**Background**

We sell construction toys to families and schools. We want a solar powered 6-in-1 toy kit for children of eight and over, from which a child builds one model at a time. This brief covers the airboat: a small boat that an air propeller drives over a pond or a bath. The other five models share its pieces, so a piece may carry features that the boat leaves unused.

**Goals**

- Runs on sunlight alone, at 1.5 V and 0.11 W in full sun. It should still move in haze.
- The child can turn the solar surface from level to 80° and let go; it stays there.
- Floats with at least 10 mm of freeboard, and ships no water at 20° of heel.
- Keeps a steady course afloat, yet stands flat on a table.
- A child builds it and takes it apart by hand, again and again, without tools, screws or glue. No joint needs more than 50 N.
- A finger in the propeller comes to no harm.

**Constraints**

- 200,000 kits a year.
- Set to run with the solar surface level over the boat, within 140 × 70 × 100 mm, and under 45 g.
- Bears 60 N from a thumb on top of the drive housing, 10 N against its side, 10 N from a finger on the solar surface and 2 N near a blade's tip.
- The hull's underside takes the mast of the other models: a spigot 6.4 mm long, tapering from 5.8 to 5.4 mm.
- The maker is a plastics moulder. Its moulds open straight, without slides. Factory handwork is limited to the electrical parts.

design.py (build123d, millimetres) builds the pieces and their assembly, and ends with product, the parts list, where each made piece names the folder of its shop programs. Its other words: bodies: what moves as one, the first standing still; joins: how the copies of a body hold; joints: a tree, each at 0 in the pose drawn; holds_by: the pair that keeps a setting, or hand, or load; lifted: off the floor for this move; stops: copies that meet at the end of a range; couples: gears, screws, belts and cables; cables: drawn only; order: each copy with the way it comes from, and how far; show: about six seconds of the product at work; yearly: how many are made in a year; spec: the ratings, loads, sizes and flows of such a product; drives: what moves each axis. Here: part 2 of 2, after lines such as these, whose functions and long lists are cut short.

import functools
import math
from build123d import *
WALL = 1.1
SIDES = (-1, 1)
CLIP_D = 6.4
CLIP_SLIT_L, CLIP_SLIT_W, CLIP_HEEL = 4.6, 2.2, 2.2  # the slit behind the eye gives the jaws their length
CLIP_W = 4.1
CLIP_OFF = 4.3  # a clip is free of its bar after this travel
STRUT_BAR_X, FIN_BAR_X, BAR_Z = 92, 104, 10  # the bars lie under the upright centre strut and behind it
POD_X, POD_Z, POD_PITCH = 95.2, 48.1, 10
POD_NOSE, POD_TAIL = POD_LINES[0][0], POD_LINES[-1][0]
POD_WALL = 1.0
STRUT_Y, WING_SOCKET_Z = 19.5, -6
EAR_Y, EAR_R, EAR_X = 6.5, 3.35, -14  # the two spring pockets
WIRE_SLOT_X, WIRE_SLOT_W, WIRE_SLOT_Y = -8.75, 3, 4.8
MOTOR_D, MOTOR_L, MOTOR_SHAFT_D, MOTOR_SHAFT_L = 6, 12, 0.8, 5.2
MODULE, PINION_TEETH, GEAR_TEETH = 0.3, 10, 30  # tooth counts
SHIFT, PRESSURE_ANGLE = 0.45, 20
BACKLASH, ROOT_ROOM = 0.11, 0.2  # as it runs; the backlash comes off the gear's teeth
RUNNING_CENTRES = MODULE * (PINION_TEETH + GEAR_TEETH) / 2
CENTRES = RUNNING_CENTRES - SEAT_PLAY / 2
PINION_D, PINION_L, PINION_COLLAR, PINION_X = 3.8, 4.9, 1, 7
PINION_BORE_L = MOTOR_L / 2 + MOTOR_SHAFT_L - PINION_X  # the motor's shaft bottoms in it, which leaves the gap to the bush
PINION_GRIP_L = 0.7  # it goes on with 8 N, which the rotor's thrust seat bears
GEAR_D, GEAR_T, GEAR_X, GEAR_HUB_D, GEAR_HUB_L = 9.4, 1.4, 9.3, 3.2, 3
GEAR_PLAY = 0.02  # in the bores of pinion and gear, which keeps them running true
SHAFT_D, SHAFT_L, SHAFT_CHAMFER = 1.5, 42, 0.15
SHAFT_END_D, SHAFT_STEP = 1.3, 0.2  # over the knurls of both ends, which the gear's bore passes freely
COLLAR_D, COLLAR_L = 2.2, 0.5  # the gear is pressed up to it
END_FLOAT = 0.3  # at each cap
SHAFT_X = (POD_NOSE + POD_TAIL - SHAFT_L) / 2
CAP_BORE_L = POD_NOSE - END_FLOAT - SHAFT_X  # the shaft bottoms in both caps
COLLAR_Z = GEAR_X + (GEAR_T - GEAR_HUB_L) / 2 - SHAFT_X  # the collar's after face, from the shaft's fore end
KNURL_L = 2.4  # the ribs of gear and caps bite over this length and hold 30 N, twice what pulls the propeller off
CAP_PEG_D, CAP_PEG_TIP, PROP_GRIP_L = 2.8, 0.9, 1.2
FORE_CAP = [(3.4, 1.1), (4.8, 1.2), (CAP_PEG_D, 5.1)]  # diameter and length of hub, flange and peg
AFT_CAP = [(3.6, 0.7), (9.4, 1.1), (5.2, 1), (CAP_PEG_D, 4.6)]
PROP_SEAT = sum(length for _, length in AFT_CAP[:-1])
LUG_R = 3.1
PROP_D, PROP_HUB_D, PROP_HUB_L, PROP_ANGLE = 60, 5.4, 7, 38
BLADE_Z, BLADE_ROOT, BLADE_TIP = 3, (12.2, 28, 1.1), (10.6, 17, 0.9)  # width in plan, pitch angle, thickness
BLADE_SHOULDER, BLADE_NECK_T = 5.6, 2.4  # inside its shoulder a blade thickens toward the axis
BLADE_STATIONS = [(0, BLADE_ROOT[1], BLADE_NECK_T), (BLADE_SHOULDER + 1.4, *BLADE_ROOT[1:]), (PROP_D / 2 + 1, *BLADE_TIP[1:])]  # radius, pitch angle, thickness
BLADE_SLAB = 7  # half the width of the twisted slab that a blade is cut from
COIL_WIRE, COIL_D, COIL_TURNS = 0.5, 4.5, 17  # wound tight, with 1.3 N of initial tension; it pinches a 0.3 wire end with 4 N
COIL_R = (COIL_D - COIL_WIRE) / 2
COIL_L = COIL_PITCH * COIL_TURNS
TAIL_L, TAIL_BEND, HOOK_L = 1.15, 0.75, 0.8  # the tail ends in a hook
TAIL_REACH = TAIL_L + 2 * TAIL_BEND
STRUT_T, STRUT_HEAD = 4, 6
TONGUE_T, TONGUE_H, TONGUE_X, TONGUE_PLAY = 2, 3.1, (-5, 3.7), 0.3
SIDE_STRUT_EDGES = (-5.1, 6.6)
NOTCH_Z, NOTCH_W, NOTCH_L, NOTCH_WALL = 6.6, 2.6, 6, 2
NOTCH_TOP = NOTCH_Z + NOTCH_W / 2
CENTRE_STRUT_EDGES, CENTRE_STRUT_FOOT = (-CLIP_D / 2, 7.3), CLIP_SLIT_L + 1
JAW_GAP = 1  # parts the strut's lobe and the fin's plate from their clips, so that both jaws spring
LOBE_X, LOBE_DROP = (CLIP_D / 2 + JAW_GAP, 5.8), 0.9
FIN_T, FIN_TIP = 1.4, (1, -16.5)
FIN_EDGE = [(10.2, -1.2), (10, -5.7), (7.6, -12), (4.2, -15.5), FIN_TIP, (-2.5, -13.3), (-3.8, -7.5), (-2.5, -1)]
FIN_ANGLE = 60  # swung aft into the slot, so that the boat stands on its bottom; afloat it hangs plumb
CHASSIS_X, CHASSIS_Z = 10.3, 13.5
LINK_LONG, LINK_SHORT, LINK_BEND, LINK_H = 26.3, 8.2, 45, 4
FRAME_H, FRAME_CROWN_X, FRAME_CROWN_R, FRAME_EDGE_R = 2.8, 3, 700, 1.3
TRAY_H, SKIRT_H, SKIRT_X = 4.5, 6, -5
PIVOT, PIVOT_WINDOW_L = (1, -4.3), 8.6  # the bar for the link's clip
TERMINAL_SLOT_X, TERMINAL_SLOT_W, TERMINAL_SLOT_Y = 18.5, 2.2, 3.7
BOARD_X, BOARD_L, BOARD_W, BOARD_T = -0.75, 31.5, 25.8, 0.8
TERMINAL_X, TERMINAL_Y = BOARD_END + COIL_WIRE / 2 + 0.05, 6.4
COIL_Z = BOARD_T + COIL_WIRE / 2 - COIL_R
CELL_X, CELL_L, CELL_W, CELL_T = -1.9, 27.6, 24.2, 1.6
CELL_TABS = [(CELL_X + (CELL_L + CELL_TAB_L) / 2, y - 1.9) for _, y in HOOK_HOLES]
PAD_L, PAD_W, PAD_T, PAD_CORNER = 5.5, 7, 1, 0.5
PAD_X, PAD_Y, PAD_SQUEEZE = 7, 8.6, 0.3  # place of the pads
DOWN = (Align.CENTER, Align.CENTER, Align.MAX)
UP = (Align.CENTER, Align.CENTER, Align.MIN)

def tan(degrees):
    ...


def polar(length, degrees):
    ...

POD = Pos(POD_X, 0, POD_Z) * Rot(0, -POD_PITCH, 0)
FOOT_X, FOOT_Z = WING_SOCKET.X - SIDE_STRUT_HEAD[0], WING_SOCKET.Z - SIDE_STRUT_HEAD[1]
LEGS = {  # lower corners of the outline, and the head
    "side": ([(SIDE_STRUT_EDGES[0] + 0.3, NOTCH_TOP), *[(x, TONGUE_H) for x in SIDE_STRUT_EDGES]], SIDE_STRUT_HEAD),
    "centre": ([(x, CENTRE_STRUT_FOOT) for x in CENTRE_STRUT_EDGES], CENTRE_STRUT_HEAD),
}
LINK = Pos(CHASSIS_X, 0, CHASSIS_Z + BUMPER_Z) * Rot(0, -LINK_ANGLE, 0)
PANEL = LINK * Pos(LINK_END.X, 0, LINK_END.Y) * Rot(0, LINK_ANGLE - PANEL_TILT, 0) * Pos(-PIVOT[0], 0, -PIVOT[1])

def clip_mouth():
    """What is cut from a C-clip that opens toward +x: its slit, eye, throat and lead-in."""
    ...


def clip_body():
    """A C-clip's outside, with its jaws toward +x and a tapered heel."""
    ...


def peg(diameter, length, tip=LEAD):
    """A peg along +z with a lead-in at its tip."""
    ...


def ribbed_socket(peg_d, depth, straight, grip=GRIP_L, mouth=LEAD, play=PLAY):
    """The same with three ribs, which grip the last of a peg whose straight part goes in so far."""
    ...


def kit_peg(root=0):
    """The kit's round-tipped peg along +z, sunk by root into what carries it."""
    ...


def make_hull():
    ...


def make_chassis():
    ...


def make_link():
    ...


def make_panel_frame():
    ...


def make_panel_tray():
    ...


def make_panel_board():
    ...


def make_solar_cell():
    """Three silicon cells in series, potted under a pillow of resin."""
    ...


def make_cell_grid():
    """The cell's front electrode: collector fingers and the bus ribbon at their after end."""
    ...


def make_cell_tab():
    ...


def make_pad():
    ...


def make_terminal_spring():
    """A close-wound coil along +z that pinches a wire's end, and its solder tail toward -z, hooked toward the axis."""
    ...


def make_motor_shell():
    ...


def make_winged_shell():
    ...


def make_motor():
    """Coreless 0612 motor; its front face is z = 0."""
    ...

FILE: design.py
def make_motor_rotor():
    with BuildPart() as rotor:
        with Locations((0, 0, 2 - MOTOR_L)):
            add(peg(MOTOR_SHAFT_D, MOTOR_L - 2 + MOTOR_SHAFT_L, 0.1))
    return rotor.part


def gear_outline(teeth, shift, tip_d, mate_d, backlash=0):
    """Involute spur teeth whose roots clear the mate's tips; the first points along +x."""
    pitch_r = MODULE * teeth / 2
    base_r = pitch_r * math.cos(math.radians(PRESSURE_ANGLE))
    root_r, tip_r = RUNNING_CENTRES - mate_d / 2 - ROOT_ROOM, tip_d / 2

    def involute(r):
        angle = math.acos(min(base_r / r, 1))
        return math.degrees(math.tan(angle) - angle)

    thickness = MODULE * (math.pi / 2 + 2 * shift * tan(PRESSURE_ANGLE)) - backlash
    half = math.degrees(thickness / (2 * pitch_r)) + involute(pitch_r)
    start = max(base_r, root_r)
    radii = [start + (tip_r - start) * k / 4 for k in range(5)]
    with BuildSketch() as outline:
        with BuildLine():
            for k in range(teeth):
                middle, step = 360 * k / teeth, 360 / teeth
                for side in SIDES:
                    Spline(*[polar(r, middle + side * (half - involute(r))) for r in radii])
                    if root_r < start:
                        Line(polar(root_r, middle + side * half), polar(start, middle + side * half))
                tip, root = half - involute(tip_r), half - involute(start)
                ThreePointArc(*[polar(tip_r, middle + a) for a in (-tip, 0, tip)])
                ThreePointArc(*[polar(root_r, middle + a) for a in (root, step / 2, step - root)])
        make_face()
    return outline.sketch


def make_pinion():
    with BuildPart() as pinion:
        extrude(gear_outline(PINION_TEETH, SHIFT, PINION_D, GEAR_D), amount=PINION_L, dir=(0, 0, 1))
        Cylinder(PINION_D / 2 + 0.02, PINION_COLLAR, align=UP)
        add(ribbed_socket(MOTOR_SHAFT_D, PINION_BORE_L, PINION_BORE_L - 0.1, PINION_GRIP_L, 0.15, GEAR_PLAY), mode=Mode.SUBTRACT)
    return pinion.part


def make_gear():
    with BuildPart() as gear:
        extrude(gear_outline(GEAR_TEETH, -SHIFT, GEAR_D, PINION_D, BACKLASH), amount=GEAR_T, dir=(0, 0, 1))
        with Locations((0, 0, (GEAR_T - GEAR_HUB_L) / 2)):
            Cylinder(GEAR_HUB_D / 2, GEAR_HUB_L, align=UP)
            add(ribbed_socket(SHAFT_D, GEAR_HUB_L, GEAR_HUB_L, KNURL_L, 0.15, GEAR_PLAY), mode=Mode.SUBTRACT)
    return gear.part


def shaft_profile():
    """Radius and height of the shaft's corners, from its fore end."""
    end, body = SHAFT_END_D / 2, SHAFT_D / 2
    fore = [(0, 0), (end - SHAFT_CHAMFER, 0), (end, SHAFT_CHAMFER), (end, CAP_BORE_L - SHAFT_STEP), (body, CAP_BORE_L)]
    collar = [(body, COLLAR_Z - COLLAR_L), (COLLAR_D / 2, COLLAR_Z - COLLAR_L), (COLLAR_D / 2, COLLAR_Z), (body, COLLAR_Z)]
    return [*fore, *collar, *[(r, SHAFT_L - z) for r, z in reversed(fore)]]


def make_shaft():
    """Drawn steel wire with a collar, knurled under the gear and both caps. 2 N on a blade's tip stress it to 260 MPa, under two thirds of its yield."""
    with BuildPart() as shaft:
        with BuildSketch(Plane.XZ):
            Polygon(*shaft_profile(), align=None)
        revolve(axis=Axis.Z)
    return shaft.part


def cap(steps):
    """A shaft cap: round steps along +z from its bored end, the last one the peg."""
    with BuildPart() as part:
        z = 0
        for diameter, length in steps:
            with Locations((0, 0, z)):
                Cylinder(diameter / 2, length, align=UP)
            z += length
        fillet(part.edges().sort_by(Axis.Z)[-1], CAP_PEG_TIP)
        add(ribbed_socket(SHAFT_END_D, CAP_BORE_L, CAP_BORE_L - SHAFT_CHAMFER, KNURL_L, SHAFT_STEP), mode=Mode.SUBTRACT)
    return part.part


def make_fore_cap():
    with BuildPart() as fore:
        add(cap(FORE_CAP))
    return fore.part


def make_aft_cap():
    with BuildPart() as aft:
        add(cap(AFT_CAP))
        # a lug on the flange, which the boat does not use
        with Locations((LUG_R, 0, PROP_SEAT - 0.1)):
            Box(1.8, 1.2, 1.2, align=DOWN)
    return aft.part


def blade_slab():
    """The twisted slab of the blade that points along +y."""
    sections = []
    for y, pitch, thickness in BLADE_STATIONS:
        half = thickness / 2 / math.cos(math.radians(pitch))
        corners = [(x, BLADE_Z + x * tan(pitch) + lift) for x, lift in ((-BLADE_SLAB, -half), (BLADE_SLAB, -half), (BLADE_SLAB, half), (-BLADE_SLAB, half))]
        sections.append(Plane.XZ.offset(-y) * Polygon(*corners, align=None, mode=Mode.PRIVATE))
    with BuildPart() as slab:
        loft(sections, ruled=True)
    return slab.part


def make_propeller():
    root, tip = BLADE_ROOT[0] / 2, BLADE_TIP[0] / 2
    slab = blade_slab()
    with BuildPart() as blade:
        with BuildSketch() as plan:
            Polygon((-1.5, 1.7), (1.5, 1.7), (root, BLADE_SHOULDER), (tip, PROP_D / 2), (-tip, PROP_D / 2), (-root, BLADE_SHOULDER), align=None)
            fillet([v for v in plan.vertices() if v.Y > PROP_HUB_D / 2], 1.8)
        extrude(amount=10, both=True)
        add(slab, mode=Mode.INTERSECT)
    with BuildPart() as propeller:
        Cone(PROP_HUB_D / 2 - 0.04, PROP_HUB_D / 2, BLADE_Z, align=UP)
        with Locations((0, 0, BLADE_Z)):
            Cone(PROP_HUB_D / 2, PROP_HUB_D / 2 - 0.06, PROP_HUB_L - BLADE_Z, align=UP)
        fillet(propeller.edges().sort_by(Axis.Z)[-1], 1.8)
        with PolarLocations(0, 2):
            add(blade.part)
        add(ribbed_socket(CAP_PEG_D, AFT_CAP[-1][1] + 0.3, AFT_CAP[-1][1] - CAP_PEG_TIP, PROP_GRIP_L), mode=Mode.SUBTRACT)
    return propeller.part


# ---------------------------------------------------------------- struts and fin, drawn flat: y is up in the boat
def leg_head(kind):
    """The shoulder under a leg's top peg, which leans as the pod does."""
    return Pos(*LEGS[kind][1]) * Rot(0, 0, POD_PITCH)


def leg_outline(kind):
    shoulder = [(leg_head(kind) * Pos(x, 0)).position for x in (STRUT_HEAD / 2, -STRUT_HEAD / 2)]
    with BuildSketch() as outline:
        Polygon(*LEGS[kind][0], *shoulder, align=None)
        fillet(outline.vertices().sort_by(Axis.Y)[-2:], 1.4)
    return outline.sketch


def leg_hollow(kind):
    with BuildPart() as hollow:
        with BuildSketch(Plane.XY.offset(-STRUT_T / 2)):
            offset(leg_outline(kind), amount=-WALL)
            if kind == "side":
                with Locations((SIDE_STRUT_EDGES[0], NOTCH_TOP + WALL)):
                    RectangleRounded(2 * (NOTCH_L + NOTCH_WALL), NOTCH_TOP + WALL, 2, align=(Align.CENTER, Align.MAX), mode=Mode.SUBTRACT)
        extrude(amount=STRUT_T - WALL - 0.1)
    return hollow.part


def strut_leg(kind):
    """A tapered leg, smooth toward +z and hollow toward -z."""
    with BuildPart() as leg:
        extrude(leg_outline(kind), amount=STRUT_T / 2, both=True)
        fillet(leg.edges().group_by(Axis.Z)[-1].sort_by(Axis.Y)[1:], 1.2)
        add(leg_hollow(kind), mode=Mode.SUBTRACT)
        with Locations(leg_head(kind) * Rot(-90, 0, 0)):
            add(kit_peg(0.9))
    return leg.part


def make_port_strut():
    with BuildPart() as strut:
        add(strut_leg("side"))
        # a notch that the boat leaves empty
        with BuildSketch(), Locations((SIDE_STRUT_EDGES[0], NOTCH_Z)):
            SlotOverall(2 * NOTCH_L, NOTCH_W)
        extrude(amount=STRUT_T, both=True, mode=Mode.SUBTRACT)
        with BuildSketch() as tongue, Locations((TONGUE_X[0], 0)):
            Rectangle(TONGUE_X[1] - TONGUE_X[0], TONGUE_H + 0.5, align=Align.MIN)
            fillet(tongue.vertices().group_by(Axis.Y)[0], 0.8)
        extrude(amount=TONGUE_T / 2, both=True)
        with Locations(Rot(90, 0, 0)):
            add(kit_peg(TONGUE_H + 0.5))
    return strut.part


def make_starboard_strut():
    with BuildPart() as strut:
        add(make_port_strut())
        mirror(about=Plane.XY, mode=Mode.REPLACE)
    return strut.part


def make_centre_strut():
    with BuildPart() as strut:
        add(strut_leg("centre"))
        with BuildSketch() as lobe, Locations((LOBE_X[0], -LOBE_DROP)):
            Rectangle(LOBE_X[1] - LOBE_X[0], LOBE_DROP + CENTRE_STRUT_FOOT + 0.3, align=Align.MIN)
            fillet(lobe.vertices().group_by(Axis.X)[-1].sort_by(Axis.Y)[0], 1.2)
        extrude(amount=TONGUE_T / 2, both=True)
        with BuildSketch():
            add(clip_body(), rotation=-90)
            add(clip_mouth(), rotation=-90, mode=Mode.SUBTRACT)
        extrude(amount=STRUT_T / 2, both=True)
        add(leg_hollow("centre"), mode=Mode.SUBTRACT)
    return strut.part


def make_fin():
    with BuildPart() as fin:
        with BuildSketch():
            with BuildLine():
                Spline(*FIN_EDGE)
                Polyline(FIN_EDGE[-1], (2, -1), (7, 0.8), FIN_EDGE[0])
            make_face()
            RectangleRounded(CLIP_D + 2 * JAW_GAP, 2 * CLIP_SLIT_L, JAW_GAP / 2, mode=Mode.SUBTRACT)
        extrude(amount=FIN_T / 2, both=True)
        with BuildSketch():
            add(clip_body(), rotation=90)
        extrude(amount=CLIP_W / 2, both=True)
        with BuildSketch():
            add(clip_mouth(), rotation=90)
        extrude(amount=CLIP_W, both=True, mode=Mode.SUBTRACT)
    return fin.part


# ---------------------------------------------------------------- assembly
UPRIGHT = Rot(90, 0, 0)  # stands a piece that is drawn flat
AFT = Rot(0, 90, 0)  # lays a piece's z along the shaft
FORWARD = Rot(0, -90, 0)
FIN = Pos(FIN_BAR_X, 0, BAR_Z) * Rot(0, -FIN_ANGLE, 0)
CAP_X = POD_TAIL + END_FLOAT
POD_COIL_X = EAR_X + POD_WALL + 0.35 + COIL_L

if __name__ == "__main__":
    spring, pad, tab = make_terminal_spring(), make_pad(), make_cell_tab()
    assembly = Compound(children=[
        Location() * make_hull(),  # Hull-1
        Pos(CHASSIS_X, 0, CHASSIS_Z) * make_chassis(),  # Chassis-1
        FIN * UPRIGHT * make_fin(),  # Fin-1
        Pos(STRUT_BAR_X, 0, BAR_Z) * UPRIGHT * make_centre_strut(),  # Centre strut-1
        Pos(FOOT_X, -STRUT_Y, FOOT_Z) * UPRIGHT * make_port_strut(),  # Port strut-1
        Pos(FOOT_X, STRUT_Y, FOOT_Z) * UPRIGHT * make_starboard_strut(),  # Starboard strut-1
        POD * make_winged_shell(),  # Winged shell-1
        POD * make_motor_shell(),  # Motor shell-1
        POD * Pos(MOTOR_L / 2, 0, CENTRES) * AFT * make_motor(),  # Motor-1
        POD * Pos(MOTOR_L / 2, 0, CENTRES) * AFT * make_motor_rotor(),  # Motor rotor-1
        POD * Pos(PINION_X, 0, CENTRES) * AFT * make_pinion(),  # Pinion-1
        POD * Pos(SHAFT_X, 0, 0) * AFT * make_shaft(),  # Shaft-1
        POD * Pos(GEAR_X, 0, 0) * AFT * Rot(0, 0, 180 / GEAR_TEETH) * make_gear(),  # Gear-1
        POD * Pos(POD_NOSE - END_FLOAT, 0, 0) * FORWARD * make_fore_cap(),  # Fore cap-1
        POD * Pos(CAP_X, 0, 0) * AFT * Rot(0, 0, PROP_ANGLE) * make_aft_cap(),  # Aft cap-1
        POD * Pos(CAP_X + PROP_SEAT, 0, 0) * AFT * Rot(0, 0, PROP_ANGLE) * make_propeller(),  # Propeller-1
        *[POD * Pos(POD_COIL_X, side * EAR_Y, 0) * FORWARD * spring for side in SIDES],  # Terminal spring
        LINK * UPRIGHT * make_link(),  # Link-1
        PANEL * make_panel_tray(),  # Panel tray-1
        *[PANEL * Pos(PAD_X, side * PAD_Y, PAD_SQUEEZE - PAD_T) * pad for side in SIDES],  # Pad
        PANEL * Pos(BOARD_X, 0, 0) * make_panel_board(),  # Panel board-1
        PANEL * Pos(CELL_X, 0, BOARD_T) * make_solar_cell(),  # Solar cell-1
        PANEL * Pos(CELL_X, 0, BOARD_T + CELL_T) * make_cell_grid(),  # Cell grid-1
        *[PANEL * Pos(x, y, BOARD_T) * tab for x, y in CELL_TABS],  # Cell tab
        *[PANEL * Pos(TERMINAL_X, side * TERMINAL_Y, COIL_Z) * AFT * Rot(0, 0, 180) * spring for side in SIDES],  # Terminal spring
        PANEL * make_panel_frame(),  # Panel frame-1
    ])

WHITE, GREEN = "#f4f4f2 plastic", "#12953c plastic"


def moulded(folder, finish, material="ABS"):
    return {"folder": folder, "material": material, "finish": finish}


MOTOR = "coreless DC motor 0612, 1.2 V 12000 rpm, 8 ohm, up to 1.5 V and 100 mA continuous"
CELL = "resin-potted solar cell string 28 x 24 with two solder tabs and an adhesive back, 1.5 V 75 mA"
CELL_VOLTS, CELL_AMPS = 1.5, 0.075
RATIO = GEAR_TEETH / PINION_TEETH
MOTOR_TORQUE, GEAR_EFFICIENCY = 0.05e-3, 0.85  # N m at the cell's full current; estimates
PROP_TORQUE, PROP_RPM = MOTOR_TORQUE * RATIO * GEAR_EFFICIENCY, 3700
LINK_RANGE, PANEL_RANGE, FIN_RANGE = [-4, 96.5], [-71, 12.7], [-111, 64.8]
WIRE_D, LEAD_D, BARE_D, BARE_L = 1, 0.5, 0.3, 8
LEAD_BEND_X, LEAD_LOOP_X, LEAD_Y, LEAD_Z = -8.8, 0.4, 1.7, 1.6  # the motor's leads turn under the nose window and run aft beside the shaft
WHITE_WAY = [
    ((85.5, 5, 36), (-0.4, -0.6, -0.7)), ((79.5, -1.5, 30.5), (-0.6, -0.6, -0.5)), ((72, -8, 25), (-0.8, -0.3, -0.55)), ((62, -8, 20.5), (-0.9, 0.3, -0.2)),
    ((50.5, 1, 20), (-0.5, 0.85, 0.05)), ((49.5, 12, 22), (0.35, 0.9, 0.1)), ((58, 17, 23), (1, 0, 0)), ((65, 9, 22.5), (0.1, -1, -0.05)), ((62, -2, 23.5), (-0.45, -0.85, 0.3)),
]
GREEN_WAY = [
    ((82.5, -6, 38.7), (-0.65, 0.55, -0.5)), ((77.4, 0.5, 33.8), (-0.5, 0.7, -0.5)), ((72.5, 8, 27), (-0.35, 0.7, -0.65)), ((72.5, 17, 13), (-0.1, 0.45, -0.9)),
    ((61, 21, 5.5), (-1, 0, -0.1)), ((46, 15, 5.5), (-0.35, -0.9, 0.15)), ((50.5, 6.5, 11.5), (0.7, -0.25, 0.65)), ((59, 6.4, 22), (0.3, 0, 1)),
]


def spot(frame, *point):
    return [round(v, 3) for v in (frame * Pos(*point)).position]


def way(frame, *direction):
    return [round(v, 4) for v in (frame * Pos(*direction)).position - frame.position]


POD_AFT, POD_DOWN, PANEL_UP = way(POD, 1, 0, 0), way(POD, 0, 0, -1), way(PANEL, 0, 0, 1)


def outer_wire(side, between):
    """From the pod's spring on one side, over the trunk, and from below into the panel's spring on the other."""
    return [
        ["hull", spot(POD, WIRE_SLOT_X, side * (EAR_Y + 0.5), -COIL_R), way(POD, -0.1, 0, -1)],
        *[["hull", list(point), list(heading)] for point, heading in between],
        ["panel", spot(PANEL, TERMINAL_SLOT_X, -side * TERMINAL_Y, -SKIRT_H), PANEL_UP],
        ["panel", spot(PANEL, TERMINAL_SLOT_X, -side * TERMINAL_Y, COIL_Z - COIL_R), PANEL_UP],
    ]


def bare_end(body, frame, x, y, z):
    """A wire's twisted strands, from the end of its insulation up through a spring, between two of its turns."""
    return [[body, spot(frame, x, y, z + rise), way(frame, 0, 0, 1)] for rise in (0, BARE_L)]


def motor_lead(side):
    """From the motor's end cap round the nose of the pod, crossing the other lead, and aft to a spring's hook."""
    tail = (POD_COIL_X + TAIL_REACH + COIL_WIRE / 2, side * EAR_Y - TAIL_BEND, COIL_R - TAIL_BEND - HOOK_L / 2)
    bend_x, start_z, loop_r = LEAD_BEND_X - side * 0.5, CENTRES + side * 0.5, (abs(tail[1]) - LEAD_Y) / 2
    points = [
        ((-MOTOR_L / 2, -side * 0.9, start_z), (-1, 0, 0)),
        ((bend_x, -side * 0.9, start_z), (-1, 0, 0)),
        ((bend_x - 2.4, side * 0.6, (start_z + LEAD_Z) / 2), (0, side * 0.7, -1)),
        ((bend_x, side * LEAD_Y, LEAD_Z), (1, 0, 0)),
        ((LEAD_LOOP_X, side * LEAD_Y, LEAD_Z), (1, 0, 0)),
        ((LEAD_LOOP_X + loop_r, side * (LEAD_Y + loop_r), (LEAD_Z + tail[2]) / 2), (0, side, -0.15)),
        ((LEAD_LOOP_X, *tail[1:]), (-1, 0, 0)),
        (tail, (-1, 0, 0)),
    ]
    return [["hull", spot(POD, *point), way(POD, *heading)] for point, heading in points]


product = {
    "name": "Solar airboat of the kit",
    "yearly": 200000,
    "pieces": {
        "Hull": moulded("hull", WHITE),
        "Chassis": moulded("chassis", WHITE),
        "Fin": moulded("fin", GREEN),
        "Centre strut": moulded("centre_strut", GREEN),
        "Port strut": moulded("port_strut", GREEN),
        "Starboard strut": moulded("starboard_strut", GREEN),
        "Winged shell": moulded("winged_shell", WHITE),
        "Motor shell": moulded("motor_shell", WHITE),
        "Motor": {"bought": MOTOR, "finish": "nickel", "material": "steel", "grams": 1.5},
        "Motor rotor": {"bought": MOTOR, "finish": "steel", "material": "steel", "grams": 0.06},  # its shaft only; the winding counts with the can
        "Pinion": moulded("pinion", "yellow plastic", "acetal (POM)"),
        "Shaft": {"folder": "shaft", "material": "steel C45", "finish": "nickel"},
        "Gear": moulded("gear", "#ecebe4 plastic", "acetal (POM)"),
        "Fore cap": moulded("fore_cap", WHITE),
        "Aft cap": moulded("aft_cap", WHITE),
        "Propeller": moulded("propeller", GREEN),
        "Terminal spring": {"folder": "terminal_spring", "material": "spring steel", "finish": "nickel"},
        "Link": moulded("link", WHITE),
        "Panel tray": moulded("panel_tray", GREEN),
        "Pad": {"folder": "pad", "material": "foam", "finish": "white foam"},
        "Panel board": {"folder": "panel_board", "material": "FR4", "finish": "black plastic"},
        "Solar cell": {"bought": CELL, "finish": "#17151a plastic", "material": "silicon and epoxy", "grams": 1.6},
        "Cell grid": {"bought": CELL, "finish": "tin", "material": "tinned copper", "grams": 0.03},
        "Cell tab": {"bought": CELL, "finish": "tin", "material": "tinned copper", "grams": 0.003},
        "Panel frame": moulded("panel_frame", WHITE),
    },
    "bodies": {
        "hull": ["Hull-1"],
        "screw": ["Shaft-1", "Gear-1", "Fore cap-1", "Aft cap-1", "Propeller-1"],
        "rotor": ["Motor rotor-1", "Pinion-1"],
        "fin": ["Fin-1"],
        "link": ["Link-1"],
        "panel": ["Panel tray-1", "Panel frame-1", "Panel board-1", "Solar cell-1", "Cell grid-1", "Cell tab-1", "Cell tab-2", "Pad-1", "Pad-2", "Terminal spring-3", "Terminal spring-4"],
    },
    "joins": [
        # Every peg is gripped by the ribs of its socket. The pod's two springs are shut in their pockets, with their tails wedged in slits.
        ["Chassis-1", "Hull-1", "press"],
        ["Fin-1", "Hull-1", "snap"],
        ["Centre strut-1", "Hull-1", "snap"],
        ["Port strut-1", "Hull-1", "press"],
        ["Starboard strut-1", "Hull-1", "press"],
        *[[f"{name} strut-1", "Winged shell-1", "press"] for name in ("Port", "Centre", "Starboard")],
        ["Motor shell-1", "Winged shell-1", "press"],
        ["Motor-1", "Motor shell-1", "snap"],
        ["Link-1", "Chassis-1", "snap"],
        ["Link-1", "Panel tray-1", "snap"],
        ["Pinion-1", "Motor rotor-1", "press"],
        *[[name, "Shaft-1", "press"] for name in ("Gear-1", "Fore cap-1", "Aft cap-1")],
        ["Propeller-1", "Aft cap-1", "press"],
        ["Panel frame-1", "Panel tray-1", "press"],
        *[[f"Pad-{n}", "Panel tray-1", "glue"] for n in (1, 2)],  # the pads are self-adhesive
        ["Solar cell-1", "Panel board-1", "glue"],  # and so is the cell's back
        *[[f"Cell tab-{n}", "Panel board-1", "solder"] for n in (1, 2)],
        *[[f"Terminal spring-{n}", "Panel board-1", "solder"] for n in (3, 4)],
    ],

    "joints": [
        {"name": "propeller", "type": "hinge", "on": "hull", "moves": "screw", "at": spot(POD, 0, 0, 0), "axis": POD_AFT},
        {"name": "motor", "type": "hinge", "on": "hull", "moves": "rotor", "at": spot(POD, 0, 0, CENTRES), "axis": POD_AFT},
        {"name": "link", "type": "hinge", "on": "hull", "moves": "link", "at": spot(LINK, 0, 0, 0), "axis": [0, -1, 0],
         "range": LINK_RANGE, "holds_by": ["Link-1", "Chassis-1"]},
        {"name": "panel", "type": "hinge", "on": "link", "moves": "panel", "at": spot(PANEL, PIVOT[0], 0, PIVOT[1]), "axis": [0, -1, 0],
         "range": PANEL_RANGE, "holds_by": ["Link-1", "Panel tray-1"]},
        # The fin is turned down with the boat in the hand or afloat.
        {"name": "fin", "type": "hinge", "on": "hull", "moves": "fin", "at": spot(FIN, 0, 0, 0), "axis": [0, -1, 0],
         "range": FIN_RANGE, "holds_by": ["Fin-1", "Hull-1"], "lifted": True},
    ],
    "stops": [
        {"joint": "link", "at": LINK_RANGE[0], "between": ["Link-1", "Chassis-1"]},
        {"joint": "link", "at": LINK_RANGE[1], "between": ["Panel tray-1", "Hull-1"]},
        {"joint": "panel", "at": PANEL_RANGE[0], "between": ["Panel tray-1", "Hull-1"]},
        {"joint": "panel", "at": PANEL_RANGE[1], "between": ["Panel tray-1", "Chassis-1"]},
        *[{"joint": "fin", "at": end, "between": ["Fin-1", "Centre strut-1"]} for end in FIN_RANGE],
    ],
    # The propeller blows aft when it turns the positive way. In hazy sun, at 30 mA, it makes 2200 rpm and 4 mN of thrust.
    # In full sun it makes 3700 rpm and 12 mN: the motor then takes 1.5 V and 72 mA at 11100 rpm, and its winding loses 0.04 W.
    # The cell gives no more than the motor bears for good, even stalled, so the drive's peak is also its rating.
    "couples": [{"follows": "motor", "drive": "propeller", "ratio": -RATIO, "between": ["Pinion-1", "Gear-1"]}],
    "drives": [{"joint": "propeller", "by": ["Motor-1", "Motor rotor-1"], "rated": PROP_TORQUE, "peak": PROP_TORQUE, "speed": PROP_RPM * 6, "brake": False}],
    # One rail: the cell string gives 1.5 V and 75 mA in full sun; the motor bears 100 mA.
    # Cell's plus tab, board, port panel spring, white wire, starboard pod spring, red lead, motor;
    # back by the black lead, port pod spring, green wire, starboard panel spring and board to the minus tab.
    # There is no switch, driver or sensor: shading the panel stops the boat. The cell can't overload a wire, so there is no fuse.
    # The leads are soldered to the springs' hooks. A wire's bared end runs through its spring, whose turns pinch it on both sides.
    "cables": [
        {"d": WIRE_D, "finish": "white plastic", "through": outer_wire(1, WHITE_WAY)},
        {"d": WIRE_D, "finish": "#0b5a4a plastic", "through": outer_wire(-1, GREEN_WAY)},
        {"d": LEAD_D, "finish": "red plastic", "through": motor_lead(1)},
        {"d": LEAD_D, "finish": "black plastic", "through": motor_lead(-1)},
        *[{"d": BARE_D, "finish": "tin", "through": bare_end("hull", POD, WIRE_SLOT_X, side * (EAR_Y + 0.5), -COIL_R)} for side in SIDES],
        *[{"d": BARE_D, "finish": "tin", "through": bare_end("panel", PANEL, TERMINAL_SLOT_X, side * TERMINAL_Y, COIL_Z - COIL_R)} for side in SIDES],
    ],
    "order": [
        {"put": ["Hull-1"]},
        {"put": ["Chassis-1"], "from": [0, 0, 1], "travel": 20},
        {"put": ["Port strut-1", "Starboard strut-1"], "from": [0, 0, 1], "travel": 25},
        {"put": ["Centre strut-1"], "from": [0, 0, 1], "travel": 25},
        {"put": ["Fin-1"], "from": way(FIN, 0, 0, -1), "travel": 15},
        {"group": "motor", "steps": [
            {"put": ["Motor-1", "Motor rotor-1"]},
            {"put": ["Pinion-1"], "from": POD_AFT, "travel": 8},
        ]},
        {"group": "shaft", "steps": [
            {"put": ["Shaft-1"]},
            {"put": ["Gear-1"], "from": POD_AFT, "travel": 15},
            {"put": ["Aft cap-1"], "from": POD_AFT, "travel": 6},
            {"put": ["Fore cap-1"], "from": way(POD, -1, 0, 0), "travel": 6},
        ]},
        {"group": "pod", "steps": [
            {"put": ["Motor shell-1"]},
            {"put": ["@motor"], "from": POD_DOWN, "travel": 14},
            {"put": ["Terminal spring-1", "Terminal spring-2"], "from": POD_DOWN, "travel": 8},  # they come on the motor's leads
            {"put": ["@shaft"], "from": POD_DOWN, "travel": 10},
            {"put": ["Winged shell-1"], "from": POD_DOWN, "travel": 12},
            {"put": ["Propeller-1"], "from": POD_AFT, "travel": 10},
        ]},
        {"put": ["@pod"], "from": way(POD, 0, 0, 1), "travel": 25},
        {"group": "cell", "steps": [
            {"put": ["Panel board-1"]},
            {"put": ["Solar cell-1", "Cell grid-1", "Cell tab-1", "Cell tab-2"], "from": PANEL_UP, "travel": 5},
            {"put": ["Terminal spring-3", "Terminal spring-4"], "from": PANEL_UP, "travel": 8},
        ]},
        {"group": "module", "steps": [
            {"put": ["Panel tray-1"]},
            {"put": ["Pad-1", "Pad-2"], "from": PANEL_UP, "travel": 5},
            {"put": ["@cell"], "from": PANEL_UP, "travel": 8},
            {"put": ["Panel frame-1"], "from": PANEL_UP, "travel": 8},
        ]},
        {"put": ["Link-1"], "path": [way(LINK, CLIP_OFF, 0, 0), [0, 0, 20]]},
        {"put": ["@module"], "path": [way(LINK * Rot(0, -LINK_BEND, 0), CLIP_OFF, 0, 0), [-8, 0, 20]]},
    ],
    "show": [
        {"move": {"fin": -FIN_ANGLE, "link": 50, "panel": -30}, "seconds": 1.2},
        {"move": {"propeller": 1800}, "seconds": 2.4, "steady": True},
        {"move": {"link": 0, "panel": 0, "propeller": 2700}, "seconds": 1.2, "steady": True},
        {"move": {"propeller": 3600}, "seconds": 1.2, "steady": True},
    ],
    "spec": {"grams": 36.56, "size": [121, 61, None], "volts": CELL_VOLTS, "watts": round(CELL_VOLTS * CELL_AMPS, 2), "loads": [
        {"on": "Motor shell-1", "newtons": 60, "way": POD_DOWN, "at": spot(POD, 0, 0, 11.7)},  # a thumb presses the pod on its struts
        {"on": "Motor shell-1", "newtons": 10, "way": [0, 1, 0], "at": spot(POD, 0, -9, 5)},  # a knock from the side
        {"on": "Panel frame-1", "newtons": 10, "way": [0, 0, -1], "at": spot(PANEL, PIVOT[0], 0, FRAME_H)},  # a finger on the panel
        {"on": "Propeller-1", "newtons": 2, "way": POD_AFT, "at": spot(POD * Rot(PROP_ANGLE, 0, 0), CAP_X + PROP_SEAT + BLADE_Z, PROP_D / 2 - 2, 0)},  # and on a blade
    ]},
}
